**CF-flanged turbomolecular pump: product brief**

**Who needs it and why**
- Builders of analysers, coaters and chip-making tools need a compact high-vacuum pump that bolts to the chamber and runs with a small, dry diaphragm backing pump.
- Volume: 1,500 a year.

**Vacuum targets**
- Nitrogen pumping speed: at least 180 l/s.
- Compression: at least 10⁹ for nitrogen and 10⁴ for hydrogen.
- Steady running with 5 mbar in the foreline.
- Below 5 × 10⁻⁹ mbar after the inlet flange is baked at 120 °C. No lubricant on the chamber side.

**Use**
- Continuous duty, mounted in any position.
- Full speed within 4 minutes.
- Knocks to the tool must not let rotor and stator blades touch.
- Vented by hand, without tools. A 10-litre chamber must take at least 1 minute to fill.
- Yearly service without taking the pump off the chamber.

**Size and mass**
- At most 220 mm long from the inlet face, and 190 mm across everything that sticks out.
- At most 9.5 kg without blanking parts.

**Must fit**
- Chamber: CF100, ISO 3669 (152 mm, 16 holes of 8.4 on 130.3).
- Foreline: KF25, ISO 2861.
- Vent accessories: G 1/8.
- Cooling water: two G 1/4 ports, ISO 1179-1, for studs 12 mm long; 100 l/h at up to 25 °C and 6 bar.
- Feet or air cooler: four M5 holes on an 88 mm circle in the end face.
- Existing controller: three phases, 48 V, 200 W, up to 1,000 Hz. It reads three Hall sensors and a thermistor, and trips at 70 °C winding temperature. Its cable plug is MIL-DTL-26482, shell 16, 14 contacts.
- Earth lead: M4.

---

## What the brief demands of the rotor

180 l/s through a CF100 opening needs fast blades. The controller's 1,000 Hz gives 60,000 rpm with a two-pole motor. A 103 mm rotor then has a tip speed of π × 0.103 × 1,000 = 324 m/s. A four-pole motor would halve that.

The worst loads are centrifugal stress, knocks, and 5 mbar pushing back from the foreline.

## Design decisions

**1. Blades first, then a drag stage.** Blades alone lose their grip on gas well below 5 mbar and would need a larger backing pump. Fourteen bladed rows therefore feed a smooth drum that drags the gas along helical grooves.
- The drum works on both faces: gas runs toward the motor outside it and returns inside.
- Laying the second pass end to end would add about 22 mm to the 218 mm length, and pass the 220 mm allowed.

**2. Open rows at the inlet, closed rows behind.**
- The first row has 24 blades at 35° at the tip, to catch gas. Two rows at 25° and eleven at 14° compress it.
- Hydrogen sets the eleven: with seven, it would be compressed only about 2 × 10³ times, a fifth of the target. The 14° blades' mean speed of 281 m/s is 0.18 of hydrogen's 1,555 m/s. Closed blades then compress it by about e^(2 × 0.18) = 1.4 in each rotor or stator row; I allow 1.3 for leaks. Four more discs and their stators gain 1.3⁸ = 8, where 5 is needed.
- The first row sweeps π/4 × (10.3² − 4.6²) = 66.7 cm². Nitrogen arrives at 11.75 l/s per cm², so 784 l/s strikes it. At an estimated 26% capture, about 205 l/s is pumped.

**3. Separate discs on one shaft.** In a one-piece rotor, the neighbouring row would block the cutter from the 14° passages. Fourteen discs and the drum hub, all in 7075-T6, are shrunk onto a 24 mm seat with 0.08 mm nominal interference.
- An even inlet blade bears ρω²(r₂² − r₁²)/2 = 118 MPa at its root. The real blade widens outward, so I allow 125 MPa, a quarter of yield.
- The drum, 76 mm outside, bears about ρv² = 2,810 × 239² = 160 MPa, a third of yield.
- That stress grows its radius by 160/71,700 × 38 = 0.08 mm. The outer drag gap is therefore 0.4 mm at rest. The inner gap opens with speed and can start at 0.25 mm.
- The outlet discs' bores bear about 0.83ρv² = 133 MPa from spin alone. The total with blade pull and shrink is still to be calculated.

**4. No oil at the inlet.** A ball bearing there would bring lubricant to the chamber side. Two ball bearings at the motor end would leave all fourteen discs overhanging. Active magnetic bearings need electronics that the controller lacks.
- Three samarium-cobalt rings in the shaft repel three on a fixed post, with a 0.5 mm gap.
- A free-spinning magnet ring would see about 8,400 × 97² = 79 MPa of tension, too much for this brittle material. The rings sit inside an aluminium cup that squeezes them.
- A hybrid 608 bearing at the motor end locates the rotor. The magnets are offset by 0.2 mm to preload it, by an estimated 35 N cold and 75 N warm. The rotor weighs under 10 N, so the thrust keeps its direction in any position.
- A dry safety bearing catches a shaft pin after 0.15 mm. Magnets and blade tips have 0.5 mm.

**5. Oil held in felt.** A free pool would run into the motor when the pump is turned over. Felts hold 8 ml, and wick tongues feed a conical nut that carries oil up to the bearing. A slinger edge, catch felt and four return wicks bring it back. A bonded baffle guards the motor. The felts lie under a screwed cover in the end face.

**6. A stator column that stacks itself.** Stator discs must enter between finished rotor rows, so each is two halves. Spacer rings clamp their rims. A wave spring at the inlet end presses the column with 280 N onto a solid seat, and stops after 0.5 mm, before vanes reach blades.

**7. Three casing pieces.**
- The housing is 304L, because its knife edge must bite copper. It narrows to 110 mm behind the flange: a turning M8 nut reaches in to a radius of 57.65 mm, and the 116 mm tube would foul it.
- The middle body is 6061. In steel it would weigh about 1.5 kg more and take the pump past 9.5 kg.
- The motor base is 304L, since water touches it directly. Four drilled 5 mm ways ring the oil reservoir. 170 W warms 100 l/h by 1.5 K.
- Rubber seals, squeezed 25%, lie only at the last bladed rows and beyond.

**8. Short side ports.** The foreline stub reaches 83 mm from the axis and the vent knob 82 mm on the other side. A 50 mm long stub would make the pump 197.5 mm wide.

**9. A throttled vent.** One 0.8 mm hole in the vent screw passes about 0.5 mm² × 0.2 l/s per mm² = 0.1 l/s. The air enters among the last rows through holes in the spacers.

**10. Motor and leads.** With an estimated rotor inertia of 5.5 × 10⁻⁴ kg m², constant torque up to 170 W takes Iω²/P = 128 s before losses. A 60 W motor would take over 360 s. Each phase carries 170/(48 × 0.85) = 4.2 A through 7.5 A contacts. Phase and sensor leads run in separate ducts.

## Making 1,500 a year

- **Housing, middle body, base:** turned, then milled and drilled. In housing and middle body, the bores that must line up are cut in one chucking; the base's motor and bearing seats open to opposite ends and must be held in line.
- **Rotor discs:** turned, then milled on five axes because the blades twist. Passages must admit the ball cutter.
- **Stator halves:** stamped from 0.5 mm 5052 sheet, with every vane bent from its spoke. They need a flat rim to clamp.
- **Spacers:** turned from tube, with parallel faces.
- **Drag stators:** turned, with grooves cut as a twelve-start thread.
- **Spider, post, shaft, oil nut, vent stem, retainer, cover, stub, baffle, safety pin, small metal rings:** turned, with reliefs where threads need them.
- **Knob, damper rings, grommets:** moulded.
- **Felts:** die cut.
- **Bought:** bearings, magnets, motor, connector, wave spring, seals, screws, blank flange and gasket.

## Assembly

1. Clean the vacuum parts. Shrink discs and hub onto the shaft, fit pin and magnets, and balance with the oil nut on.
2. Fit catch felt, baffle, grommets and motor stator into the base. Solder and fit the connector, then add the main bearing between its rubber rings.
3. Join the middle body to the base. Add the stub and drag stators.
4. Insert the rotor and tighten the oil nut.
5. Stack stator halves and spacers, then the spring.
6. Shrink the spider into the housing, add the post, and slide the housing on.
7. Set the magnet offset from the inlet with a key, and lock it.
8. Fit wicks, oiled felts, cover and vent screw. Leak test, run up and trim the balance.

## Check against the brief

| Target | Verdict |
|---|---|
| 180 l/s nitrogen | To be tested; about 205 estimated at the first row, and the spider ahead takes some of it: its 60 cm² of windows leave 60 × 11.75 × 0.26 = 183 before wall losses. Work these out, and widen the windows if it falls short |
| Nitrogen compression 10⁹ | To be tested; above the 10¹⁰ estimated for ten discs, or 2 × 10⁹ with the loosest spacers |
| Hydrogen compression 10⁴ | To be tested; about 2 × 10³ × 8 = 1.6 × 10⁴ estimated |
| 5 mbar foreline | To be tested; about 9 mbar estimated |
| 5 × 10⁻⁹ mbar after baking | To be tested; 5 mbar/(2 × 10⁹) = 2.5 × 10⁻⁹ for nitrogen; outgassing and hydrogen, not yet estimated, come on top |
| No lubricant on chamber side | Met; the inlet bearings are magnetic and dry |
| Full speed in 4 minutes | To be tested; 128 s plus losses |
| Any position; knocks | To be tested; the drum has only 0.25 mm, so the give of the bearing's rubber rings must be calculated first |
| Venting by hand, in at least 1 minute | To be tested; about 100 s, less what leaks past the thread, which must stay under 10/60 − 0.1 = 0.07 l/s. The screw still needs a removable stop: taken right out, it opens the whole port |
| Yearly service in place | Met for the reservoir's felts, which come out through the end cover, once any air cooler there is taken off; the catch felt stays in |
| 220 mm long, 190 mm across | Met; 218 and 165 mm |
| 9.5 kg | Met; 8.9 kg |
| Winding below 70 °C in continuous duty; water at 6 bar | To be tested |
| Controller power and speed | Met; 170 of 200 W, 1,000 of 1,000 Hz |
| Connections | Met in size: CF100 with 16 holes of 8.4 on 130.3, KF25, G 1/8, G 1/4 tapped 13.5 mm deep for 12 mm studs, four M5 on 88, M4, shell 16; the connector's pinout must be matched to the controller |

Trade-offs and open points:
- Hydrogen compression has little margin, and there is no room for another row: 218 + 5.5 mm would pass 220 mm.
- The four discs added for hydrogen make the rotor 22 mm longer and about 0.15 kg heavier. Its resonances at this length still have to be worked out before release.
- Five-axis milling of 14 × 1,500 = 21,000 discs a year is the heaviest work, and is not costed; release waits for that.
- Only 1 mm of metal parts the lead room from the oil reservoir; each base must be gauged there.
- The main bearing can be changed only at the works; its life in continuous duty has yet to be shown.
- The rotor stores Iω²/2 = 10.9 kJ. Whether the 2.5 mm housing wall holds a burst is open, and must be settled before release.

design.py (build123d, millimetres) builds the pieces and their assembly, and ends with product, the parts list, where each made piece names the folder of its shop programs. Its other words: bodies: what moves as one, the first standing still; joins: how the copies of a body hold; joints: a tree, each at 0 in the pose drawn; holds_by: the pair that keeps a setting, or hand, or load; stops: copies that meet at the end of a range; order: each copy with the way it comes from, and how far; show: about six seconds of the product at work; comes_out: pulls right out; yearly: how many are made in a year; spec: the ratings, loads, sizes and flows of such a product; harnesses: wires and cables with their ends, holds and runs, cut to length; fills: oil, gas, sand, potting or vacuum in a vessel, not drawn; tolerances: datums, sizes and fits that matter, by piece. Part 1 of 2:

FILE: design.py
"""Gas goes up through fourteen bladed stages and along both faces of a Holweck drum; the rotor turns anticlockwise seen from the motor.
Blade tips run at 324 m/s; the inlet blades' roots bear 125 MPa and the drum 160, a quarter and a third of their yield.
A turned piece has an OUT and an IN contour of (diameter, z) or (diameter, z, chamfer), each from below upward."""
from collections import namedtuple
from math import cos, hypot, radians, sin, sqrt, tan

from build123d import *


EDGE = 0.5  # usual chamfer
SLIP, PRESS, GLUE, BEARING_FIT, SPIDER_FIT = 0.06, 0.025, 0.1, 0.008, 0.1  # fits, on the diameter
JOURNAL_FIT, PILOT_FIT = 0.002, 0.01  # fine turned and gauged: the warm journal leaves the main bearing its clearance
SHRINK = 0.08  # at full speed the discs still grip all along their bores, and the rotor's brittle magnets bear next to no tension
CORD, GLAND, GLAND_W, SEAL_LEAD = 2, 1.5, 2.7, 0.8  # O-ring cord, its groove (25% squeeze) and its lead-in
M3, M4, M5, M5_CLEAR = 3, 4, 5, 5.5
FOOT = (Align.CENTER, Align.CENTER, Align.MIN)

# Inlet and blank: CF100 flange, ISO 3669
CF_D, CF_T, CF_BORE = 152, 20, 100
CF_BOLTS, CF_PCD, CF_HOLE, BOLT_HEAD = 16, 130.3, 8.4, 5.3
CF_RECESS, KNIFE_D, KNIFE_TIP, KNIFE_FLOOR, KNIFE_ANGLE = 120.6, 115.3, 0.65, 1.2, 20
KNIFE_ROOT = KNIFE_TIP + (CF_RECESS - KNIFE_D) / 2 * tan(radians(KNIFE_ANGLE))
KNIFE_CORNER = 0.45  # the ball cutter leaves the recess's corner filled
KNIFE = [(CF_RECESS, 0), (CF_RECESS, KNIFE_ROOT, KNIFE_CORNER), (KNIFE_D, KNIFE_TIP), (KNIFE_D - 0.4, KNIFE_FLOOR)]
CF_RIM = [(CF_D, 0, EDGE), (CF_D, CF_T, EDGE)]
CF_HOLES = PolarLocations(CF_PCD / 2, CF_BOLTS, 180 / CF_BOLTS).locations
HOUSING_SNIFF, BLANK_SNIFF = (6, 2.5, 0), (1.5, 1, 22.5)  # leak-test grooves: width, depth, angle
SNIFF_R = 60.1  # they just break through the recess's wall
GASKET_D, GASKET_BORE, GASKET_T = 120.45, 101.8, 2

# Bladed stages, from steep and open to flat and close
Stage = namedtuple("Stage", "count pitch root_d blades height angle thick vanes vane_angle")
INLET = Stage(count=1, pitch=13, root_d=46, blades=24, height=7, angle=35, thick=0.8, vanes=34, vane_angle=32)
MIDDLE = Stage(count=2, pitch=9, root_d=56, blades=34, height=4.5, angle=25, thick=0.7, vanes=44, vane_angle=28)
OUTLET = Stage(count=11, pitch=5.5, root_d=76, blades=42, height=2, angle=14, thick=0.6, vanes=48, vane_angle=17)
STAGES = [s for s in (INLET, MIDDLE, OUTLET) for _ in range(s.count)]
ROTOR_D, DISC_BORE, DISC_HUB_D, ROW_GAP = 103, 24, 34, 1
BLADE_TAPER, BLADE_EDGE = 0.2, 0.2
SHEET, STATOR_D, STATOR_BORE, STATOR_SPLIT = 0.5, 107.8, 35.2, 0.1
VANE_TIP_R, SPOKE, SLIT, VANE_BEND_R, BEND_K = 51, 1.8, 0.5, 0.5, 0.38
STACK_D, SPACER_BORE, NEST_D, NEST_LIP, NEST_STEP = 111, 104, 108, 2, 3.8  # the step is longer than the lip, which leaves a ring channel
BREATHER_D, BREATHER_Z, BREATHERS = 1.5, 2.6, 12  # in the outlet spacers: they pump off the gas that creeps back behind the column, and let the venting air in
SPRING_D, SPRING_BORE, SPRING_T, WAVES = 110.5, 106, 0.8, 7  # at the inlet end, so the column is stacked on a solid seat
SPRING_L, SPRING_STOP = 2.3, 0.5  # 3.8 when free; the column meets its stop before a vane can meet a blade

# Housing; z from the inlet face
NECK_D, NECK_L, NECK_CONE, TUBE_D = 110, 32, 3, 116
BODY_D, COLLAR_Z, HOUSING_L = 138, 109, 134
COLLAR_HOLES = PolarLocations(63.5, 4, 45).locations
SPIDER_D, SPIDER_Z, SPIDER_T, STACK_Z = 102, 5, 8, 36
REGISTER_D, REGISTER_L = 118, 6
STAGE_Z = [STACK_Z + sum(s.pitch for s in STAGES[:i]) for i in range(len(STAGES) + 1)]
DRAG_Z = STAGE_Z[-1]
VENT_Z, VENT_X, VENT_SPOT = 119, 68, 18
G18, G18_PITCH, G18_CORE, VENT_SEAL_D = 9.73, 0.907, 8.8, 14  # vent port G 1/8, ISO 228
HOUSING_OUT = CF_RIM + [(NECK_D, CF_T), (NECK_D, NECK_L), (TUBE_D, NECK_L + NECK_CONE), (TUBE_D, COLLAR_Z),
                        (BODY_D, COLLAR_Z, EDGE), (BODY_D, HOUSING_L, EDGE)]
HOUSING_BORE = [(CF_BORE, KNIFE_FLOOR), (CF_BORE, SPIDER_Z), (SPIDER_D, SPIDER_Z), (SPIDER_D, SPIDER_Z + SPIDER_T),
                (SPACER_BORE, SPIDER_Z + SPIDER_T + 3), (SPACER_BORE, STACK_Z), (STACK_D, STACK_Z),
                (STACK_D, HOUSING_L - REGISTER_L - EDGE, EDGE), (REGISTER_D, HOUSING_L - REGISTER_L - EDGE),
                (REGISTER_D, HOUSING_L, SEAL_LEAD)]

# Middle body; z from its face on the housing
BODY_L, BODY_CHAMFER, FLAT_X, FORELINE_Z = 34, 1.5, 65.5, 17
LEDGE, PLENUM_D, PLENUM_L, BOSS_D = 7, 89, 29, 62
BODY_TAP = 13
BODY_GLAND = (REGISTER_D - 2 * GLAND, REGISTER_D, -4.4, GLAND_W)  # grooves are (root, mouth, z, width)
BODY_OUT = [(REGISTER_D - SLIP, -REGISTER_L, EDGE), (REGISTER_D - SLIP, 0), (BODY_D, 0, EDGE), (BODY_D, BODY_L, BODY_CHAMFER)]
BODY_IN = [(STACK_D, -REGISTER_L, SEAL_LEAD), (STACK_D, LEDGE), (PLENUM_D, LEDGE), (PLENUM_D, PLENUM_L),
           (BOSS_D, PLENUM_L), (BOSS_D, BODY_L, SEAL_LEAD)]
BASE_Z = HOUSING_L + BODY_L

# Foreline stub: KF25 flange, ISO 2861; z from the flat
KF_D, KF_RIM, KF_TAPER, KF_RECESS, KF_DEPTH = 40, 3, 15, 26.2, 2.5
STUB_D, STUB_L, STUB_MOUTH, STUB_BORE = 26, 17.5, 19.5, 13
STUB_THREAD, STUB_SCREW_L, FINE, RELIEF = 18, 12, 1, 2  # M18 x 1
PORT_SEAL_D = 23.5  # seat of the seals under stub and connector
STUB_OUT = [(STUB_THREAD, -STUB_SCREW_L, 0.8), (STUB_THREAD, 0), (STUB_D, 0),
            (STUB_D, STUB_L - KF_RIM - (KF_D - STUB_D) / 2 * tan(radians(KF_TAPER))), (KF_D, STUB_L - KF_RIM), (KF_D, STUB_L, 0.3)]
STUB_IN = [(STUB_BORE, -STUB_SCREW_L), (STUB_BORE, 2), (STUB_MOUTH, 9), (STUB_MOUTH, STUB_L - KF_DEPTH),
           (KF_RECESS, STUB_L - KF_DEPTH), (KF_RECESS, STUB_L)]
STUB_RELIEF = (STUB_THREAD - 1.5, STUB_THREAD, -RELIEF, RELIEF)

# Motor base; z from its face on the middle body
BASE_D, BASE_L, COVER_D = 110, 50, 52
BASE_HOLES, SINK_D, SINK = PolarLocations(49, 4, 30).locations, 9.5, 7
FEET_HOLES, FEET_TAP, FEET_MOUTH = PolarLocations(44, 4, 45).locations, 8, 6  # M5, for feet or an air cooler
WATER_Z, WATER_Y, WATER_SPOT, WATER_MOUTH = 37, 53.5, 21, 14
G14, G14_PITCH, G14_CORE, WATER_TAP, WATER_DEPTH = 13.16, 1.337, 11.8, 13.5, 16  # water ports G 1/4, ISO 1179-1, for studs 12 long
WAY_D, WAY_ANGLE, WAY_Y = 5, 32, 49  # four ways, drilled through the ports, ring the oil reservoir
WAY_L = WAY_Y / cos(radians(WAY_ANGLE))
PLUG_Z, PLUG_X, PLUG_FLAT, PLUG_PITCH, PLUG_TAP = 23, 52.5, 33, 24.6, 7  # seat of the connector
EARTH_ANGLE, EARTH_TAP = 202, 7  # M4, for the earth lead
BOSS_L, MOTOR_D, MOTOR_SEAT, WINDING_ROOM_D, WINDING_ROOM = 14, 48, 1, 45, 10.5
LEAD_D, LEAD_L, LEAD_MOUTH = 18, 35, 18.6  # the lead room, behind the connector, takes the leads' slack
DUCTS, DUCT_D, DUCT_TOP = PolarLocations(18, 2, 165, 60).locations, 7, 24  # from there to the winding: one for the phases, one for the sensors
BEARING_BORE, BEARING_RING, BEARING_D, BEARING_W = 8, 12.5, 22, 7  # 608, ISO 15
DAMPER_T, DAMPER_BORE, DAMPER_L, SQUEEZE = 2, 18, 3.2, 0.3  # soft, so that the rotor passes both resonances before full speed: by 48,000 rpm with ten discs, still to be worked out with fourteen
SEAT_D, SEAT_Z = BEARING_D + 2 * DAMPER_T, 15
RETAINER_D, RETAINER_L, RETAINER_BORE = 30, 7, 15  # M30 x 1, left-handed: the bearing's drag tightens it
PIN_HOLES, PIN_HOLE_D, PIN_HOLE_L = PolarLocations(11, 2).locations, 3, 4  # for a pin spanner
RETAINER_OUT, RETAINER_IN = [[(d, 0, 0.7), (d, RETAINER_L, 0.7)] for d in (RETAINER_D, RETAINER_BORE)]
RETAINER_Z = SEAT_Z + BEARING_W + 2 * DAMPER_T
SUMP_D, SUMP_Z, COVER_L = 40, RETAINER_Z + RETAINER_L, 6
COVER_Z = BASE_L - COVER_L
CATCH_D, CATCH_Z, CHANNEL_L, CHANNEL_W = 24, 13.2, 43, 12  # room for the felt that catches the oil behind the bearing
RETURN_D, RETURN_HOLES = 3, GridLocations(6, 35.5, 2, 2).locations  # wicks lead it back to the reservoir
BASE_GLAND = (BOSS_D - 2 * GLAND, BOSS_D, -4.2, GLAND_W)
BASE_RELIEFS = [(RETAINER_D + 0.4, RETAINER_D, RETAINER_Z, 1.5), (COVER_D + 0.4, COVER_D, COVER_Z, 1.5)]
BASE_OUT = [(BOSS_D - SLIP, -BOSS_L, EDGE), (BOSS_D - SLIP, 0), (BASE_D, 0, EDGE), (BASE_D, BASE_L, EDGE)]
BASE_IN = [(MOTOR_D, -BOSS_L, EDGE), (MOTOR_D, MOTOR_SEAT), (WINDING_ROOM_D, MOTOR_SEAT), (WINDING_ROOM_D, WINDING_ROOM),
           (CATCH_D, WINDING_ROOM), (CATCH_D, CATCH_Z), (DAMPER_BORE, CATCH_Z), (DAMPER_BORE, SEAT_Z), (SEAT_D, SEAT_Z), (SEAT_D, RETAINER_Z, EDGE),
           (RETAINER_D, RETAINER_Z), (RETAINER_D, SUMP_Z), (SUMP_D, SUMP_Z), (SUMP_D, COVER_Z), (COVER_D, COVER_Z),
           (COVER_D, BASE_L, 0.3)]

# Reservoir cover, and the oil felts under it
SLOT_L, SLOT_W, SLOT_DEPTH, SLOT_ANGLE = 28, 2.5, 3, -30
COVER_SPIGOT = 44.6  # the seal is stretched over it, and stays on
COVER_OUT = [(COVER_SPIGOT, 0, 0.2), (COVER_SPIGOT, GLAND), (COVER_D, GLAND, EDGE), (COVER_D, COVER_L, 0.3)]
FELT_T, FELT_PLAY, FELT_BORE, TONGUE_W, TONGUE_GAP = 3, 0.5, 15, 4, 9
FELT_D, RETURN_L = SUMP_D - FELT_PLAY, 20.5
BAFFLE_T, BAFFLE_BORE = 3, 12.8  # shuts the oil off from the motor and its leads
BAFFLE_OUT, BAFFLE_IN = [[(d, 0, 0.2), (d, BAFFLE_T, 0.2)] for d in (WINDING_ROOM_D - GLUE, BAFFLE_BORE)]

# Vent screw; z from its shoulder
STEM_D, STEM_L, STEM_SCREW_L, STEM_NECK = 17, 11, 10, (8, G18, -4, 4)  # thread, neck and knurled head
AIR_D, AIR_L, AIR_CROSS_D, AIR_Z = 3, 9, 0.8, -2.2  # one fine hole throttles the air once the shoulder lifts off the seal
KNOB_D, KNOB_Z, KNOB_L, FLUTES, FLUTE_D, FLUTE_DEPTH = 24, 4, 10, 12, 3, 0.8
STEM_OUT = [(G18, -STEM_SCREW_L, 0.7), (G18, 0), (STEM_D, 0, 0.3), (STEM_D, STEM_L, EDGE)]

# Connector: bayonet receptacle, MIL-DTL-26482 shell 16; z from the flat
PLUG_SQUARE, PLUG_T, PLUG_D, PLUG_BORE, PLUG_L = 31, 2, 25.4, 22, 14.5
KEYWAY_W, KEYWAY_DEPTH = 3, 0.8  # the plug goes in one way only
CONTACTS = dict(zip("ABCDEFGHJKLMNP", PolarLocations(5.5, 10, -36).locations + PolarLocations(2.2, 4, -45).locations))
CONTACT_D, CONTACT_L, TAIL_D, TAIL_L, TAIL_BORE, TAIL_DEPTH = 1, 9.5, 1.6, 4, 1.2, 3  # size 20; the tails are solder cups for AWG24 to AWG20
SLEEVE_D, SLEEVE_L = 2, 6  # covers a solder joint and stiffens the lead behind it

# Motor leads, by contact; the spare contacts D, K, L and M stand between phases and sensors
Lead = namedtuple("Lead", "net colour amps fan")  # fan: its length from the bundle's end to its cup
PHASE_WIRE, SENSOR_WIRE, CONTACT_AMPS = "AWG20 PTFE", "AWG24 PTFE", 7.5
PHASE_AMPS = 4.2  # 170 W at 48 V and 85% duty: half the wire's rating, as no air cools it
PHASE_LEADS = {"A": Lead("U", "red", PHASE_AMPS, 18), "B": Lead("V", "yellow", PHASE_AMPS, 16), "C": Lead("W", "blue", PHASE_AMPS, 15)}
SENSOR_LEADS = {"E": Lead("+5V", "orange", 0.03, 19), "J": Lead("0V", "black", 0.045, 15),
                "F": Lead("HALL1", "brown", 0.005, 18), "G": Lead("HALL2", "grey", 0.005, 16), "H": Lead("HALL3", "violet", 0.005, 15),
                "N": Lead("TEMP1", "white", 0.001, 16), "P": Lead("TEMP2", "white", 0.001, 15)}
WIRED = [*PHASE_LEADS, *SENSOR_LEADS]
GROMMET_D, GROMMET_BORE, GROMMET_L, GROMMET_RIM_D, GROMMET_RIM = DUCT_D + 0.2, 2.8, 10, 8.5, 1  # the rim is shut in between baffle and winding
COIL_L, LEAD_STRAIGHT = 68, 5  # long enough to solder with the connector held 45 off; each lead leaves its cup straight
# The two bundles coil round each other: (degrees before their own contacts, radius, depth under the connector)
COIL = [(angle, 7.5, 13 + angle / 32) for angle in range(360, 90, -45)] + [(90, 6.5, 16), (60, 5, 14)]
PHASE_COIL = [(555, 5, 34), (510, 6, 31), (450, 7, 28.5), (405, 7.5, 26)] + COIL
SENSOR_COIL = [(520, 5, 34), (535, 5, 30.5), (500, 5, 27), (450, 6.5, 26), (405, 7.5, 25)] + COIL

# Magnet bearing and safety bearing; places from the inlet face
ARMS, ARM_W, SPIDER_RIM_D, SPIDER_HUB_D, WINDOW_R = 3, 4, 96, 32, 4.5
MAGNETS, MAGNET_T, MAGNET_OFFSET = 3, 4, 0.2  # the rotor's stand nearer the inlet: 35 N on the main bearing, rising to 75 as the shaft warms
OUTER_MAGNET_D, OUTER_MAGNET_BORE, INNER_MAGNET_D, POST_D = 34, 28, 27, 17
SHAFT_Z, KEEPER_L, KEEPER_BORE, POST_RING_D, POST_RING_L = 15, 3, 30, 26, 2.5
POST_RING_FIT = 0.06  # the ring holds the fixed magnets together against their repulsion
INNER_MAGNET_Z = SHAFT_Z + KEEPER_L + MAGNET_OFFSET
KEEPER_OUT, KEEPER_IN = [[(d, 0, 0.3), (d, KEEPER_L, 0.3)] for d in (OUTER_MAGNET_D, KEEPER_BORE)]
POST_RING_OUT, POST_RING_IN = [[(d, 0, 0.2), (d, POST_RING_L, 0.2)] for d in (POST_RING_D, POST_D - SLIP - POST_RING_FIT)]
SET_D, SET_PITCH, SET_L, SET_RANGE = 8, 0.75, 6, 0.7  # M8 x 0.75: a key in the post sets the offset from the inlet, and a nut locks it
SET_KEY, SET_KEY_L, LOCK_NUT_L, PILOT_D = 3, 4, 4, 16
SPIDER_L = INNER_MAGNET_Z - POST_RING_L - SET_RANGE - SPIDER_Z
SPIDER_OUT = [(SPIDER_D + SPIDER_FIT, 0, EDGE), (SPIDER_D + SPIDER_FIT, SPIDER_T, EDGE), (INNER_MAGNET_D, SPIDER_T), (INNER_MAGNET_D, SPIDER_L)]
SPIDER_IN = [(SET_D, 0), (SET_D, SET_L), (PILOT_D, SET_L), (PILOT_D, SPIDER_L, 0.3)]
SAFETY_BORE, SAFETY_D, SAFETY_W, SAFETY_GAP = 5, 13, 4, 0.15  # 695, ISO 15
CLIP_D, CLIP_T, CLIP_SLOT, CLIP_EDGE = 13.6, 1, 1.1, 1.2  # circlip 13 x 1, DIN 472
POST_Z, POST_FLANGE, POST_PILOT = SPIDER_Z - LOCK_NUT_L, 1.8, LOCK_NUT_L + SET_L + SET_RANGE
POST_SEAT, POST_L = INNER_MAGNET_Z - POST_RING_L - POST_Z, INNER_MAGNET_Z + MAGNETS * MAGNET_T + POST_FLANGE - POST_Z
POST_RELIEF, POST_VENT, POST_VENT_Z = (SET_D - 1.2, SET_D, POST_PILOT - 1.5, 1.5), 1, POST_PILOT - 0.75
POST_OUT = [(SET_D, 0, EDGE), (SET_D, POST_PILOT), (PILOT_D - SLIP / 2, POST_PILOT, 0.3), (PILOT_D - SLIP / 2, POST_SEAT), (POST_D - SLIP, POST_SEAT, 0.2),
            (POST_D - SLIP, POST_L - POST_FLANGE), (INNER_MAGNET_D, POST_L - POST_FLANGE), (INNER_MAGNET_D, POST_L, 0.3)]
SAFETY_SEAT = POST_L - CLIP_EDGE - CLIP_SLOT - SAFETY_W
POST_IN = [(SET_KEY, 0), (SET_KEY, SAFETY_SEAT - 2.5), (SAFETY_D - 2, SAFETY_SEAT - 2.5), (SAFETY_D - 2, SAFETY_SEAT),
           (SAFETY_D - BEARING_FIT, SAFETY_SEAT), (SAFETY_D - BEARING_FIT, POST_L, 0.3)]
CLIP_GROOVE = (CLIP_D, SAFETY_D - BEARING_FIT, SAFETY_SEAT + SAFETY_W, CLIP_SLOT)
PIN_D, PIN_L, PIN_Z, PIN_TIP_D, PIN_TIP_L, PIN_VENT = 6, 19, 25, SAFETY_BORE - 2 * SAFETY_GAP, 8, 2
PIN_COLLAR_D, PIN_COLLAR_Z = 7.5, PIN_TIP_L - 1  # the pin is pressed home to its collar
PIN_OUT = [(PIN_TIP_D, 0, 0.3), (PIN_TIP_D, PIN_COLLAR_Z), (PIN_COLLAR_D, PIN_COLLAR_Z), (PIN_COLLAR_D, PIN_TIP_L),
           (PIN_D + PRESS, PIN_TIP_L), (PIN_D + PRESS, PIN_L, EDGE)]

# Holweck drag stages; z from the last stator's rim, for the inner stator from its foot
DRUM_D, DRUM_BORE, DRUM_L, DRUM_WEB = 76, 73, 28.5, 7
OUTER_GAP, INNER_GAP = 0.4, 0.25  # at rest; the drum's radius grows 0.08 at speed and 0.05 more when hot
FOOT_T, EXHAUSTS, EXHAUST_W, EXHAUST_DEPTH = 4.5, 6, 16, 2.5  # the gas leaves under the inner stator's foot
DRAG_BORE, DRAG_D, DRAG_MOUTH, DRAG_FLANGE = DRUM_D + 2 * OUTER_GAP, 84, 2.5, 11
DRAG_L = HOUSING_L + PLENUM_L - FOOT_T - DRAG_Z
INNER_D, INNER_BORE, INNER_L, INNER_RUN_OUT = DRUM_BORE - 2 * INNER_GAP, 66, 22, 3.5
GROOVES, GROOVE_LEAD, GROOVE_W, OUTER_DEPTH, INNER_DEPTH = 12, 48, 2.5, 1.4, 1.2  # together they hold 9 mbar of backing pressure
LAND_END = 1.5  # chamfer that trims the lands' thin ends
DRAG_GLAND = (STACK_D - 2 * GLAND, STACK_D, 6, GLAND_W)  # its seal keeps the exhaust from passing the stages by
INNER_RELIEF = (INNER_D - 2 * INNER_DEPTH - 0.4, INNER_D, -INNER_RUN_OUT, INNER_RUN_OUT)
HUB_OUT = [(DRUM_D, 0, 0.3), (DRUM_D, DRUM_L, 0.3)]
HUB_IN = [(DISC_BORE, 0, EDGE), (DISC_BORE, DRUM_WEB, EDGE), (DRUM_BORE, DRUM_WEB, 1), (DRUM_BORE, DRUM_L, 0.3)]
NEST = [(NEST_D - 0.1, 0), (NEST_D - 0.1, NEST_STEP), (STACK_D - SLIP, NEST_STEP)]
SPRING_NEST = [(SPRING_BORE - 0.3, SPRING_STOP), (SPRING_BORE - 0.3, SPRING_L), (STACK_D - SLIP, SPRING_L)]
DRAG_OUT = NEST + [(STACK_D - SLIP, DRAG_FLANGE, 0.3), (DRAG_D, DRAG_FLANGE), (DRAG_D, DRAG_L, 0.3)]
DRAG_IN = [(SPACER_BORE, 0), (SPACER_BORE, DRAG_MOUTH), (DRAG_BORE, DRAG_MOUTH, LAND_END), (DRAG_BORE, DRAG_L, LAND_END)]
INNER_OUT = [(INNER_D, -INNER_L, LAND_END), (INNER_D, 0), (DRAG_D, 0, 0.3), (DRAG_D, FOOT_T - 2), (PLENUM_D - SLIP, FOOT_T - 2), (PLENUM_D - SLIP, FOOT_T, 0.3)]
INNER_IN = [(INNER_BORE, -INNER_L, 0.3), (INNER_BORE, FOOT_T, 0.3)]

# Motor and shaft; places from the inlet face, steps from the shaft's inlet end
CORE_L, WINDING_D, WINDING_L, MOTOR_BORE = 14, 43, 5, 18
ARMATURE_D, ARMATURE_BORE, ARMATURE_L = 17, 12, 18
CORE_Z = BASE_Z + MOTOR_SEAT - CORE_L
ARMATURE_Z = CORE_Z + (CORE_L - ARMATURE_L) / 2
BEARING_Z = BASE_Z + SEAT_Z + DAMPER_T
HEAD_D, HEAD_L = INLET.root_d, STACK_Z + ROW_GAP - SHAFT_Z
CUP_L = KEEPER_L + MAGNETS * MAGNET_T
CUP_FLOOR, PIN_FLOOR = CUP_L + 3, PIN_Z + PIN_L + 2 - SHAFT_Z
PACK_END, MOTOR_STEP, JOURNAL = DRAG_Z + ROW_GAP + DRUM_WEB + 8 - SHAFT_Z, ARMATURE_Z - SHAFT_Z, BEARING_Z - SHAFT_Z
NUT_PILOT = 3.5  # the journal runs on into the oil nut, and centres it
STUD_D, STUD, STUD_L = 6, JOURNAL + BEARING_W + NUT_PILOT - EDGE, 10.5  # M6
SHAFT_L = STUD + STUD_L
STUD_RELIEF = (STUD_D - 1.4, STUD_D, STUD, RELIEF)
SLINGER = (ARMATURE_BORE - 1.5, ARMATURE_BORE, BASE_Z + WINDING_ROOM - EDGE - SHAFT_Z, RELIEF)  # its edge throws creeping oil into the catch felt
SHAFT_OUT = [(HEAD_D, 0, EDGE), (HEAD_D, HEAD_L, EDGE), (DISC_BORE + SHRINK, HEAD_L), (DISC_BORE + SHRINK, PACK_END, 1),
             (ARMATURE_D, PACK_END), (ARMATURE_D, MOTOR_STEP), (ARMATURE_BORE - SLIP, MOTOR_STEP), (ARMATURE_BORE - SLIP, JOURNAL, 0.3),
             (BEARING_BORE + JOURNAL_FIT, JOURNAL), (BEARING_BORE + JOURNAL_FIT, STUD, 0.3), (STUD_D, STUD), (STUD_D, SHAFT_L, 0.7)]
SHAFT_IN = [(OUTER_MAGNET_D - SHRINK, 0, 0.3), (OUTER_MAGNET_D - SHRINK, CUP_L), (KEEPER_BORE, CUP_L), (KEEPER_BORE, CUP_FLOOR),
            (PIN_D, CUP_FLOOR), (PIN_D, PIN_FLOOR), (0, PIN_FLOOR), (0, SHAFT_L)]
HEAD_BALANCE, HUB_BALANCE = [PolarLocations(radius, 12).locations for radius in (20, 24)]
BALANCE_TAP, BALANCE_CORE, BALANCE_DEPTH, POINT = 4.5, 2.5, 5.5, 0.3  # a drill's point is so long for each mm across
BALANCE_HOLE = [(0, -BALANCE_DEPTH - POINT * BALANCE_CORE), (BALANCE_CORE, -BALANCE_DEPTH), (BALANCE_CORE, -BALANCE_TAP), (M3, -BALANCE_TAP), (M3, 0)]
BALANCE_L, BALANCE_VENT, DOG_D, DOG_L = 5, 0.8, 2, 1.75  # dog point, ISO 4028
HEAD_PINS = PolarLocations(20, 2, 15).locations  # a pin spanner holds the shaft against the oil nut
NUT_D, NUT_TIP_D, NUT_CONE, NUT_L, NUT_FLATS, NUT_TAP = 12, 9, 15, 19, 8, 15.5
NUT_OUT = [(NUT_D, 0, 0.2), (NUT_D, 1), (NUT_TIP_D, NUT_CONE), (NUT_TIP_D, NUT_L, 0.3)]
NUT_IN = [(BEARING_BORE + PILOT_FIT, 0, 0.2), (BEARING_BORE + PILOT_FIT, NUT_PILOT), (STUD_D, NUT_PILOT), (STUD_D, NUT_TAP),
          (STUD_D - FINE, NUT_TAP), (STUD_D - FINE, NUT_L)]


def radial(angle, radius, z):
    """A plane on the pump's side, its z outward and its y upward."""
    out = Vector(1, 0, 0).rotate(Axis.Z, angle)
    return Plane(origin=out * radius + (0, 0, z), x_dir=out.rotate(Axis.Z, 90), z_dir=out)


VENT_FACE, FORELINE_FACE, PLUG_FACE = radial(180, VENT_X, VENT_Z), radial(0, FLAT_X, FORELINE_Z), radial(180, PLUG_X, PLUG_Z)
EARTH_FACE = radial(EARTH_ANGLE, BASE_D / 2, PLUG_Z)
WATER_FACES = [radial(angle, WATER_Y, WATER_Z) for angle in (270, 90)]
WAY_FACES = [Plane(radial(port, WAY_Y, WATER_Z).origin, z_dir=radial(port + lean, 0, 0).z_dir)
             for port in (270, 90) for lean in (-WAY_ANGLE, WAY_ANGLE)]
BREATHER_FACES = [radial(45 + 360 / BREATHERS * i, STACK_D / 2, BREATHER_Z) for i in range(BREATHERS)]
PLUG_HOLES = GridLocations(PLUG_PITCH, PLUG_PITCH, 2, 2).locations


def turned(outside, inside=None):
    """The solid of revolution between two contours."""
    corners = outside + (inside or [(0, outside[0][1]), (0, outside[-1][1])])[::-1]
    with BuildPart() as body:
        with BuildSketch(Plane.XZ) as section:
            Polygon(*[(d / 2, z) for d, z, *_ in corners], align=None)
            for d, z, size in (c for c in corners if len(c) == 3):
                chamfer(section.vertices().sort_by_distance((d / 2, z, 0))[0], size)
        revolve(axis=Axis.Z)
    return body.part


def ring(d, bore, length, edge=None):
    broken = (edge,) if edge else ()
    return turned(*[[(size, 0, *broken), (size, length, *broken)] for size in (d, bore)])


def groove(root, mouth, z, width):
    return Pos(Z=z) * ring(max(root, mouth), min(root, mouth), width)


def sniff_grooves(width, depth, angle):
    with BuildPart() as grooves:
        with BuildSketch():
            with PolarLocations(CF_D / 2, 2, angle):
                SlotOverall(CF_D - 2 * SNIFF_R, width)
        extrude(amount=depth)
    return grooves.part


# ---------------------------------------------------------------- casing

def make_housing():
    with BuildPart() as housing:
        add(turned(HOUSING_OUT, KNIFE + HOUSING_BORE))
        add(sniff_grooves(*HOUSING_SNIFF), mode=Mode.SUBTRACT)
        with Locations(*CF_HOLES):
            Cylinder(CF_HOLE / 2, CF_T, align=FOOT, mode=Mode.SUBTRACT)
        with Locations((0, 0, HOUSING_L)), Locations(*COLLAR_HOLES):
            Hole(M5_CLEAR / 2, HOUSING_L - COLLAR_Z)
        with Locations(VENT_FACE):
            Cylinder(VENT_SPOT / 2, BODY_D / 2 - VENT_X, align=FOOT, mode=Mode.SUBTRACT)
            CounterBoreHole(G18 / 2, VENT_SEAL_D / 2, GLAND, VENT_X - SPACER_BORE / 2)
    return housing.part


def make_middle_body():
    with BuildPart() as body:
        add(turned(BODY_OUT, BODY_IN))
        add(groove(*BODY_GLAND), mode=Mode.SUBTRACT)
        split(bisect_by=FORELINE_FACE, keep=Keep.BOTTOM)
        with Locations(FORELINE_FACE):
            CounterBoreHole(STUB_THREAD / 2, PORT_SEAL_D / 2, GLAND, STUB_SCREW_L + RELIEF)
            Hole((STUB_THREAD - FINE) / 2, FLAT_X - DRAG_D / 2)
        with Locations(*COLLAR_HOLES):
            Cylinder(M5 / 2, BODY_TAP, align=FOOT, mode=Mode.SUBTRACT)
        with Locations((0, 0, BODY_L)), Locations(*BASE_HOLES):
            Hole(M5 / 2, BODY_TAP)
    return body.part


def make_motor_base():
    way = turned([(0, -WAY_L - POINT * WAY_D), (WAY_D, -WAY_L), (WAY_D, 0)], [(0, 0)])
    with BuildPart() as base:
        add(turned(BASE_OUT, BASE_IN))
        add([groove(*g) for g in (BASE_GLAND, *BASE_RELIEFS)], mode=Mode.SUBTRACT)
        with Locations((0, 0, BASE_L)):
            with Locations(*BASE_HOLES):
                CounterBoreHole(M5_CLEAR / 2, SINK_D / 2, SINK)
            with Locations(*FEET_HOLES):
                CounterSinkHole(M5 / 2, FEET_MOUTH / 2, FEET_TAP, 90)
        with Locations(*WATER_FACES):
            Cylinder(WATER_SPOT / 2, BASE_D / 2 - WATER_Y + 1, align=FOOT, mode=Mode.SUBTRACT)
            CounterSinkHole(G14 / 2, WATER_MOUTH / 2, WATER_TAP, 90)
            Hole(G14_CORE / 2, WATER_DEPTH)
        with Locations(*WAY_FACES):
            add(way, mode=Mode.SUBTRACT)
        with Locations(PLUG_FACE):
            Box(BASE_D, PLUG_FLAT, BASE_D / 2, align=FOOT, mode=Mode.SUBTRACT)
            CounterBoreHole(LEAD_D / 2, PORT_SEAL_D / 2, GLAND, LEAD_L)
            with Locations((0, 0, -GLAND)):
                CounterSinkHole(LEAD_D / 2, LEAD_MOUTH / 2, GLAND, 90)
            with Locations(*PLUG_HOLES):
                Hole(M3 / 2, PLUG_TAP)
        with Locations(*DUCTS):
            Cylinder(DUCT_D / 2, DUCT_TOP, align=FOOT, mode=Mode.SUBTRACT)
        with BuildSketch(Plane.XY.offset(WINDING_ROOM)):
            SlotOverall(CHANNEL_L, CHANNEL_W, rotation=90)
        extrude(amount=CATCH_Z - WINDING_ROOM, mode=Mode.SUBTRACT)
        with Locations((0, 0, SUMP_Z)), Locations(*RETURN_HOLES):
            Hole(RETURN_D / 2, SUMP_Z - CATCH_Z)
        with Locations(EARTH_FACE):
            Hole(M4 / 2, EARTH_TAP)
    return base.part


def make_foreline_stub():
    with BuildPart() as stub:
        add(turned(STUB_OUT, STUB_IN))
        add(groove(*STUB_RELIEF), mode=Mode.SUBTRACT)
    return stub.part


def make_vent_stem():
    with BuildPart() as stem:
        add(turned(STEM_OUT))
        add(groove(*STEM_NECK), mode=Mode.SUBTRACT)
        with Locations((0, 0, -STEM_SCREW_L)):
            Cylinder(AIR_D / 2, AIR_L, align=FOOT, mode=Mode.SUBTRACT)
        with Locations(radial(0, STEM_NECK[0] / 2, AIR_Z)):
            Hole(AIR_CROSS_D / 2, STEM_NECK[0] / 2)
    return stem.part


def make_vent_knob():
    with BuildPart() as knob:
        with BuildSketch(Plane.XY.offset(KNOB_Z)):
            Circle(KNOB_D / 2)
        extrude(amount=KNOB_L, taper=1)
        fillet(knob.edges().sort_by(Axis.Z)[-1], 1.5)
        with Locations((0, 0, KNOB_Z)), PolarLocations((KNOB_D + FLUTE_D) / 2 - FLUTE_DEPTH, FLUTES, 180 / FLUTES):
            Cone(FLUTE_D / 2, FLUTE_D / 2 + KNOB_L * tan(radians(1)), KNOB_L, align=FOOT, mode=Mode.SUBTRACT)
        add(turned(STEM_OUT), mode=Mode.SUBTRACT)
    return knob.part


def make_reservoir_cover():
    with BuildPart() as cover:
        add(turned(COVER_OUT))
        with BuildSketch(Plane.XY.offset(COVER_L)):
            SlotOverall(SLOT_L, SLOT_W)
        extrude(amount=-SLOT_DEPTH, mode=Mode.SUBTRACT)
    return cover.part


# ---------------------------------------------------------------- rotor

def make_shaft():
    hole = turned(BALANCE_HOLE, [(0, 0)])
    with BuildPart() as shaft:
        add(turned(SHAFT_OUT, SHAFT_IN))
        add([groove(*STUD_RELIEF), groove(*SLINGER)], mode=Mode.SUBTRACT)
        with Locations(*HEAD_BALANCE):
            add(hole, rotation=(180, 0, 0), mode=Mode.SUBTRACT)
        with Locations(*HEAD_PINS):
            Hole(PIN_HOLE_D / 2, KEEPER_L)
    return shaft.part


def disc_contours(stage):
    return ([(ROTOR_D, 0), (ROTOR_D, stage.height), (DISC_HUB_D, stage.height), (DISC_HUB_D, stage.pitch, 0.3)],
            [(DISC_BORE, 0, EDGE), (DISC_BORE, stage.pitch, EDGE)])


def rotor_disc(stage):
    """Twisted blades: the stage's angle at the tip, steeper and thicker toward the root."""
    with BuildPart() as blade:
        for radius, thick in ((stage.root_d / 2 - 1, stage.thick), (ROTOR_D / 2 + EDGE, stage.thick - BLADE_TAPER)):
            run = stage.height / tan(radians(stage.angle)) * radius / (ROTOR_D / 2)
            land = thick * hypot(run, stage.height) / stage.height
            blunt = BLADE_EDGE * run / stage.height
            with BuildSketch(Plane.YZ.offset(radius)):
                Polygon((run, 0), (run + land - blunt, 0), (run + land - blunt, BLADE_EDGE), (land, stage.height),
                        (blunt, stage.height), (blunt, stage.height - BLADE_EDGE), align=(Align.CENTER, Align.MIN))
        loft(ruled=True)
        Cylinder(ROTOR_D / 2, 4 * stage.height, rotation=(0, 0, 180), mode=Mode.INTERSECT)
    with BuildPart() as disc:
        add(turned(*disc_contours(stage)))
        add(ring(ROTOR_D, stage.root_d, stage.height), mode=Mode.SUBTRACT)
        with PolarLocations(0, stage.blades, 180 / stage.blades):
            add(blade.part)
    return disc.part


def make_inlet_rotor_disc():
    return rotor_disc(INLET)


def make_middle_rotor_disc():
    return rotor_disc(MIDDLE)


def make_outlet_rotor_disc():
    return rotor_disc(OUTLET)


def make_drag_hub():
    hole = turned(BALANCE_HOLE, [(0, 0)])
    with BuildPart() as hub:
        add(turned(HUB_OUT, HUB_IN))
        with Locations((0, 0, DRUM_WEB)), Locations(*HUB_BALANCE):
            add(hole, mode=Mode.SUBTRACT)
    return hub.part


def make_magnet_keeper():
    return turned(KEEPER_OUT, KEEPER_IN)


def make_safety_pin():
    return turned(PIN_OUT, [(PIN_VENT, 0), (PIN_VENT, PIN_L)])


def make_oil_nut():
    """Clamps the bearing to the shaft; oil from the wick climbs its cone into the bearing, and the wick's drag tightens it."""
    with BuildPart() as nut:
        add(turned(NUT_OUT, NUT_IN))
        with Locations((0, 0, NUT_CONE)), PolarLocations((NUT_FLATS + NUT_D) / 2, 6):
            Box(NUT_D, NUT_D, NUT_L, align=FOOT, mode=Mode.SUBTRACT)
    return nut.part


# ---------------------------------------------------------------- stator column

def vane_outline(stage, margin=0):
    """A vane in the flat, from the edge of its spoke on +x to the slit before the next; margin widens it by the slit."""
    pitch, corners = 360 / stage.vanes, []
    radii = (stage.root_d / 2 - margin, VANE_TIP_R + margin)
    for angle, offset, order in ((0, SPOKE / 2, radii), (pitch, margin - SLIT - SPOKE / 2, radii[::-1])):
        slope = tan(radians(angle))
        corners += [(x, x * slope + offset * sqrt(1 + slope ** 2)) for x in order]
    return corners


def bend_allowance(stage):
    return radians(stage.vane_angle) * (VANE_BEND_R + BEND_K * SHEET)


def stator_half(stage):
    """Half a disc of sheet, each vane slit free on three sides and bent up from its spoke."""
    root, tip, free_tip, free_root = vane_outline(stage)
    hinge = Axis((0, SPOKE / 2, SHEET + VANE_BEND_R), (1, 0, 0))
    with BuildPart() as flap:
        with BuildSketch():
            Polygon(root, tip, *[(x, y - bend_allowance(stage)) for x, y in (free_tip, free_root)], align=None)
        extrude(amount=SHEET)
    with BuildPart() as vane:
        revolve(flap.faces().sort_by(Axis.Y)[0], hinge, stage.vane_angle)
        add(flap.part.rotate(hinge, stage.vane_angle))
    with BuildPart() as half:
        with BuildSketch():
            Circle(STATOR_D / 2)
            Circle(STATOR_BORE / 2, mode=Mode.SUBTRACT)
            split(bisect_by=Plane.XZ.offset(-STATOR_SPLIT), keep=Keep.BOTTOM)
            with PolarLocations(0, stage.vanes // 2, 0, 180):
                Polygon(*vane_outline(stage, SLIT), align=None, mode=Mode.SUBTRACT)
        extrude(amount=SHEET)
        with PolarLocations(0, stage.vanes // 2, 0, 180):
            add(vane.part)
    return half.part


def make_inlet_stator_half():
    return stator_half(INLET)


def make_middle_stator_half():
    return stator_half(MIDDLE)


def make_outlet_stator_half():
    return stator_half(OUTLET)


def spacer_contours(stage):
    """Each ring's lip takes a stator's rim, and the step of the next ring clamps it."""
    seat = stage.pitch - SHEET
    step = SPRING_NEST if stage is INLET else NEST
    return (step + [(STACK_D - SLIP, seat + NEST_LIP, 0.3)],
            [(SPACER_BORE, step[0][1]), (SPACER_BORE, seat), (NEST_D, seat), (NEST_D, seat + NEST_LIP, 0.3)])


def make_inlet_spacer():
    return turned(*spacer_contours(INLET))


def make_middle_spacer():
    return turned(*spacer_contours(MIDDLE))


def make_outlet_spacer():
    with BuildPart() as spacer:
        add(turned(*spacer_contours(OUTLET)))
        with Locations(*BREATHER_FACES):
            Hole(BREATHER_D / 2, STACK_D - SPACER_BORE)
    return spacer.part


def channel(d, depth, start, end, lefthand=False):
    """One helical groove in a face of diameter d."""
    with BuildPart() as cut:
        with BuildLine():
            Helix(GROOVE_LEAD, end - start, d / 2, center=(0, 0, start), lefthand=lefthand)
        with BuildSketch(Plane.XZ), Locations((d / 2, start)):
            Rectangle(2 * depth, GROOVE_W)
        sweep(is_frenet=True)
    return cut.part


def make_drag_stator():
    """Right-handed grooves lead the gas along the drum's outside, toward the motor."""
    cut = channel(DRAG_BORE, OUTER_DEPTH, 0, DRAG_L + GROOVE_W)
    with BuildPart() as stator:
        add(turned(DRAG_OUT, DRAG_IN))
        add(groove(*DRAG_GLAND), mode=Mode.SUBTRACT)
        with PolarLocations(0, GROOVES):
            add(cut, mode=Mode.SUBTRACT)
    return stator.part


def make_inner_drag_stator():
    """Left-handed grooves lead it back inside the drum; it leaves through the bore. The foot carries the stator column."""
    cut = channel(INNER_D, INNER_DEPTH, -INNER_L - GROOVE_W, -INNER_RUN_OUT / 2, lefthand=True)
    with BuildPart() as stator:
        add(turned(INNER_OUT, INNER_IN))
        add(groove(*INNER_RELIEF), mode=Mode.SUBTRACT)
        with PolarLocations(0, GROOVES):
            add(cut, mode=Mode.SUBTRACT)
        with Locations((0, 0, FOOT_T)), PolarLocations(PLENUM_D / 2, EXHAUSTS):
            Box(PLENUM_D / 2, EXHAUST_W, 2 * EXHAUST_DEPTH, mode=Mode.SUBTRACT)
    return stator.part


# ---------------------------------------------------------------- bearings and oil

def spider_windows():
    with BuildSketch() as windows:
        Circle(SPIDER_RIM_D / 2)
        Circle(SPIDER_HUB_D / 2, mode=Mode.SUBTRACT)
        with PolarLocations(SPIDER_D / 4, ARMS):
            Rectangle(SPIDER_D / 2, ARM_W, mode=Mode.SUBTRACT)
        fillet(windows.vertices(), WINDOW_R)
    return windows.sketch


def make_bearing_spider():
    windows = spider_windows()
    with BuildPart() as spider:
        add(turned(SPIDER_OUT, SPIDER_IN))
        extrude(windows, amount=SPIDER_T, mode=Mode.SUBTRACT)
    return spider.part


def make_magnet_post():
    with BuildPart() as post:
        add(turned(POST_OUT, POST_IN))
        add([groove(*CLIP_GROOVE), groove(*POST_RELIEF)], mode=Mode.SUBTRACT)
        with BuildSketch():
            RegularPolygon((SET_KEY + SLIP) / 2, 6, major_radius=False)
        extrude(amount=SET_KEY_L, mode=Mode.SUBTRACT)
        with Locations(radial(0, SET_D / 2, POST_VENT_Z)):
            Hole(POST_VENT / 2, SET_D / 2)
    return post.part


def make_post_ring():
    return turned(POST_RING_OUT, POST_RING_IN)


def make_damper_ring():
    """Cups one edge of the main bearing; drawn unsqueezed."""
    return turned([(SEAT_D + 2 * SQUEEZE, -SQUEEZE, EDGE), (SEAT_D + 2 * SQUEEZE, DAMPER_L)],
                  [(DAMPER_BORE, -SQUEEZE), (DAMPER_BORE, DAMPER_T), (BEARING_D, DAMPER_T), (BEARING_D, DAMPER_L)])


def make_bearing_retainer():
    with BuildPart() as retainer:
        add(turned(RETAINER_OUT, RETAINER_IN))
        with Locations((0, 0, RETAINER_L)), Locations(*PIN_HOLES):
            Hole(PIN_HOLE_D / 2, PIN_HOLE_L)
    return retainer.part


def make_oil_felt():
    return ring(FELT_D, FELT_BORE, FELT_T)


def make_oil_wick():
    with BuildPart() as wick:
        with BuildSketch():
            Circle(FELT_D / 2)
            Circle(FELT_BORE / 2, mode=Mode.SUBTRACT)
            with PolarLocations((TONGUE_GAP + TONGUE_W) / 2, 2):  # tongues that wipe the oil nut
                Rectangle(TONGUE_W, TONGUE_W)
        extrude(amount=FELT_T)
    return wick.part


def make_catch_felt():
    with BuildPart() as felt:
        with BuildSketch():
            Circle((CATCH_D - FELT_PLAY) / 2)
            SlotOverall(CHANNEL_L - FELT_PLAY, CHANNEL_W - FELT_PLAY, rotation=90)
            Circle(FELT_BORE / 2, mode=Mode.SUBTRACT)
        extrude(amount=FELT_T)
    return felt.part


def make_oil_baffle():
    with BuildPart() as baffle:
        add(turned(BAFFLE_OUT, BAFFLE_IN))
        with Locations(*DUCTS):
            Hole(DUCT_D / 2)
    return baffle.part

def make_lead_grommet():
    """Lines baffle and duct, grips a bundle of leads and holds it off the duct's edge; drawn unsqueezed."""
    return turned([(GROMMET_RIM_D, -GROMMET_RIM), (GROMMET_RIM_D, 0), (GROMMET_D, 0), (GROMMET_D, GROMMET_L, SEAL_LEAD)],
                  [(GROMMET_BORE, -GROMMET_RIM, EDGE), (GROMMET_BORE, GROMMET_L, EDGE)])


# ---------------------------------------------------------------- bought parts

def make_blank_flange():
    with BuildPart() as blank:
        add(turned(CF_RIM, KNIFE + [(0, KNIFE_FLOOR), (0, CF_T)]))
        add(sniff_grooves(*BLANK_SNIFF), mode=Mode.SUBTRACT)
        with Locations(*CF_HOLES):
            Hole(CF_HOLE / 2)
    return blank.part


def make_gasket():
    knife = turned(CF_RIM, KNIFE + [(CF_BORE, KNIFE_FLOOR), (CF_BORE, CF_T)])
    with BuildPart() as gasket:
        add(Pos(Z=-GASKET_T / 2) * ring(GASKET_D, GASKET_BORE, GASKET_T))
        add([knife, Rot(X=180) * knife], mode=Mode.SUBTRACT)  # the knife edges' bite
    return gasket.part


def make_connector():
    with BuildPart() as plug:
        with BuildSketch():
            RectangleRounded(PLUG_SQUARE, PLUG_SQUARE, 3)
            with Locations(*PLUG_HOLES):
                Circle(1.6, mode=Mode.SUBTRACT)
        extrude(amount=PLUG_T)
        add(ring(PLUG_D, PLUG_BORE, PLUG_L, 0.3))
        with Locations(*[radial(angle, PLUG_D / 2, PLUG_L - 3) for angle in (30, 150, 270)]):
            Cylinder(1, 2.4)  # bayonet pins
        with Locations((0, PLUG_BORE / 2, PLUG_T)):
            Box(KEYWAY_W, 2 * KEYWAY_DEPTH, PLUG_L, align=FOOT, mode=Mode.SUBTRACT)
        with Locations(*CONTACTS.values()):
            Cylinder(CONTACT_D / 2, CONTACT_L, align=FOOT)
            with Locations((0, 0, -TAIL_L)):
                Cylinder(TAIL_D / 2, TAIL_L, align=FOOT)
                Hole(TAIL_BORE / 2, TAIL_DEPTH)
    return plug.part


def make_motor_stator():
    with BuildPart() as stator:
        add(ring(MOTOR_D - SLIP, MOTOR_BORE, CORE_L, 0.3))
        add(Pos(Z=-WINDING_L) * ring(WINDING_D, MOTOR_BORE + 2, CORE_L + 2 * WINDING_L, 1))
    return stator.part


def make_stack_spring():
    rise, turns = (SPRING_L - SPRING_T) / 2, [radians(a) for a in range(0, 360, 6)]
    rims = [Edge.make_spline([(d / 2 * cos(a), d / 2 * sin(a), rise + rise * cos(WAVES * a)) for a in turns], periodic=True)
            for d in (SPRING_BORE, SPRING_D)]
    with BuildPart() as spring:
        extrude(Face.make_surface_from_curves(*rims), amount=SPRING_T, dir=(0, 0, 1))
    return spring.part


def o_ring(bore, cord=CORD):  # drawn unsqueezed
    with BuildPart() as seal:
        Torus((bore + cord) / 2, cord / 2)
    return seal.part


def cap_screw(d, length):
    head_d, key = {M3: (5.5, 2.5), M5: (8.5, 4)}[d]
    with BuildPart() as screw:
        add(turned([(d, -length, d / 10), (d, 0), (head_d, 0), (head_d, d, d / 10)]))
        with BuildSketch(Plane.XY.offset(d)):
            RegularPolygon(key / 2, 6, major_radius=False)
        extrude(amount=-0.55 * d, mode=Mode.SUBTRACT)
    return screw.part


def make_balance_screw():
    with BuildPart() as screw:
        add(turned([(DOG_D, -BALANCE_L), (DOG_D, DOG_L - BALANCE_L), (M3, DOG_L - BALANCE_L, 0.3), (M3, 0)],
                   [(BALANCE_VENT, -BALANCE_L), (BALANCE_VENT, 0)]))
        with BuildSketch():
            RegularPolygon(0.75, 6, major_radius=False)
        extrude(amount=-1.2, mode=Mode.SUBTRACT)
    return screw.part


def make_circlip():
    with BuildPart() as clip:
        with BuildSketch():
            Circle(CLIP_D / 2)
            with Locations((0, -0.4)):
                Circle(5.4, mode=Mode.SUBTRACT)
            Rectangle(3.6, CLIP_D, align=(Align.CENTER, Align.MAX), mode=Mode.SUBTRACT)
            with PolarLocations(4.8, 2, 225, 180):  # lugs for the pliers
                Circle(1.5)
                Circle(0.75, mode=Mode.SUBTRACT)
        extrude(amount=CLIP_T)
    return clip.part


def lock_washer(d, bore, thick):
    with BuildPart() as washer:
        add(ring(d, bore, thick))
        with Locations((d / 2, 0, 0)):
            Box(d, 0.3, 3 * thick, mode=Mode.SUBTRACT)
    return washer.part


def m8_hexagon(height):
    with BuildPart() as hexagon:
        with BuildSketch():
            RegularPolygon(6.5, 6, major_radius=False, rotation=30)
        extrude(amount=height)
        add(turned([(12.6, 0), (15.4, 0.8), (15.4, height - 0.8), (12.6, height)]), mode=Mode.INTERSECT)
    return hexagon.part


def make_flange_bolt():
    with BuildPart() as bolt:
        add([m8_hexagon(BOLT_HEAD), turned([(8, -50, 0.8), (8, 0)])])
    return bolt.part


def m8_nut(height):
    with BuildPart() as nut:
        add(m8_hexagon(height))
        Hole(4)
    return nut.part


# ---------------------------------------------------------------- assembly

INLET_Z = BOLT_HEAD + CF_T  # the inlet face over the floor
FLIP = Rot(X=180)
COLLAR_WASHER_T, SUNK_WASHER_T, PLUG_WASHER_T = 1.2, 1.6, 1
FELT_PITCH = (COVER_Z - SUMP_Z - FELT_T) / 3  # as squeezed
SUNK = Pos(Z=BALANCE_L - BALANCE_DEPTH - POINT * (BALANCE_CORE - DOG_D))  # a balance screw is tightened on its hole's floor


def at(z):
    """The place on the axis that lies z over the inlet face."""
    return Pos(Z=INLET_Z + z)


def rows(stage):
    return [z for s, z in zip(STAGES, STAGE_Z) if s is stage]


def halves(stage):
    return [at(z + stage.pitch) * Rot(Z=turn) * FLIP for z in rows(stage) for turn in (0, 180)]


def copies(part, places):
    return [place * part for place in places]


VENT, FORELINE, PLUG = at(0) * VENT_FACE.location, at(HOUSING_L) * FORELINE_FACE.location, at(BASE_Z) * PLUG_FACE.location
IN_GLAND, ON_WASHER = Pos(Z=-GLAND / 2), Pos(Z=SUNK_WASHER_T)
BASE_SINKS = [at(BASE_Z + BASE_L - SINK) * p for p in BASE_HOLES]
GROMMETS = [at(BASE_Z + WINDING_ROOM - BAFFLE_T) * p for p in DUCTS]

if __name__ == "__main__":
    assembly = Compound(children=[
        at(0) * make_housing(),  # Housing-1
        at(0) * FLIP * make_blank_flange(),  # Blank flange-1
        at(0) * make_gasket(),  # Copper gasket-1
        *copies(make_flange_bolt(), [at(-CF_T) * p * FLIP for p in CF_HOLES]),  # Flange bolt
        *copies(m8_nut(6.8), [at(CF_T) * p for p in CF_HOLES]),  # Flange nut
        at(HOUSING_L) * make_middle_body(),  # Middle body-1
        at(HOUSING_L + BODY_GLAND[2] + GLAND_W / 2) * o_ring(114),  # Housing O-ring-1
        *copies(lock_washer(9.2, 5.1, COLLAR_WASHER_T), [at(COLLAR_Z) * p * FLIP for p in COLLAR_HOLES]),  # Collar washer
        *copies(cap_screw(M5, 35), [at(COLLAR_Z - COLLAR_WASHER_T) * p * FLIP for p in COLLAR_HOLES]),  # Collar screw
        at(BASE_Z) * make_motor_base(),  # Motor base-1
        at(BASE_Z + BASE_GLAND[2] + GLAND_W / 2) * o_ring(58),  # Base O-ring-1
        *copies(lock_washer(8.8, 5.1, SUNK_WASHER_T), BASE_SINKS),  # Lock washer
        *copies(cap_screw(M5, 55), [p * ON_WASHER for p in BASE_SINKS]),  # Base screw
        FORELINE * make_foreline_stub(),  # Foreline stub-1
        *copies(o_ring(19), [FORELINE * IN_GLAND, PLUG * IN_GLAND]),  # Port O-ring
        VENT * make_vent_stem(),  # Vent stem-1
        VENT * make_vent_knob(),  # Vent knob-1
        VENT * IN_GLAND * o_ring(10),  # Vent O-ring-1
        PLUG * make_connector(),  # Connector-1
        *copies(ring(SLEEVE_D, TAIL_D, SLEEVE_L), [PLUG * CONTACTS[pin] * FLIP for pin in WIRED]),  # Shrink sleeve
        *copies(lock_washer(5.6, 3.1, PLUG_WASHER_T), [PLUG * Pos(Z=PLUG_T) * p for p in PLUG_HOLES]),  # Connector washer
        *copies(cap_screw(M3, 8), [PLUG * Pos(Z=PLUG_T + PLUG_WASHER_T) * p for p in PLUG_HOLES]),  # Connector screw
        at(BASE_Z + COVER_Z) * Rot(Z=SLOT_ANGLE) * make_reservoir_cover(),  # Reservoir cover-1
        at(BASE_Z + COVER_Z + GLAND / 2) * o_ring(44),  # Cover O-ring-1
        *copies(make_oil_felt(), [at(BASE_Z + SUMP_Z + i * FELT_PITCH) for i in (0, 2, 3)]),  # Oil felt
        at(BASE_Z + SUMP_Z + FELT_PITCH) * make_oil_wick(),  # Oil wick-1
        *copies(turned([(RETURN_D, 0), (RETURN_D, RETURN_L)]), [at(BASE_Z + CATCH_Z - 0.2) * p for p in RETURN_HOLES]),  # Return wick
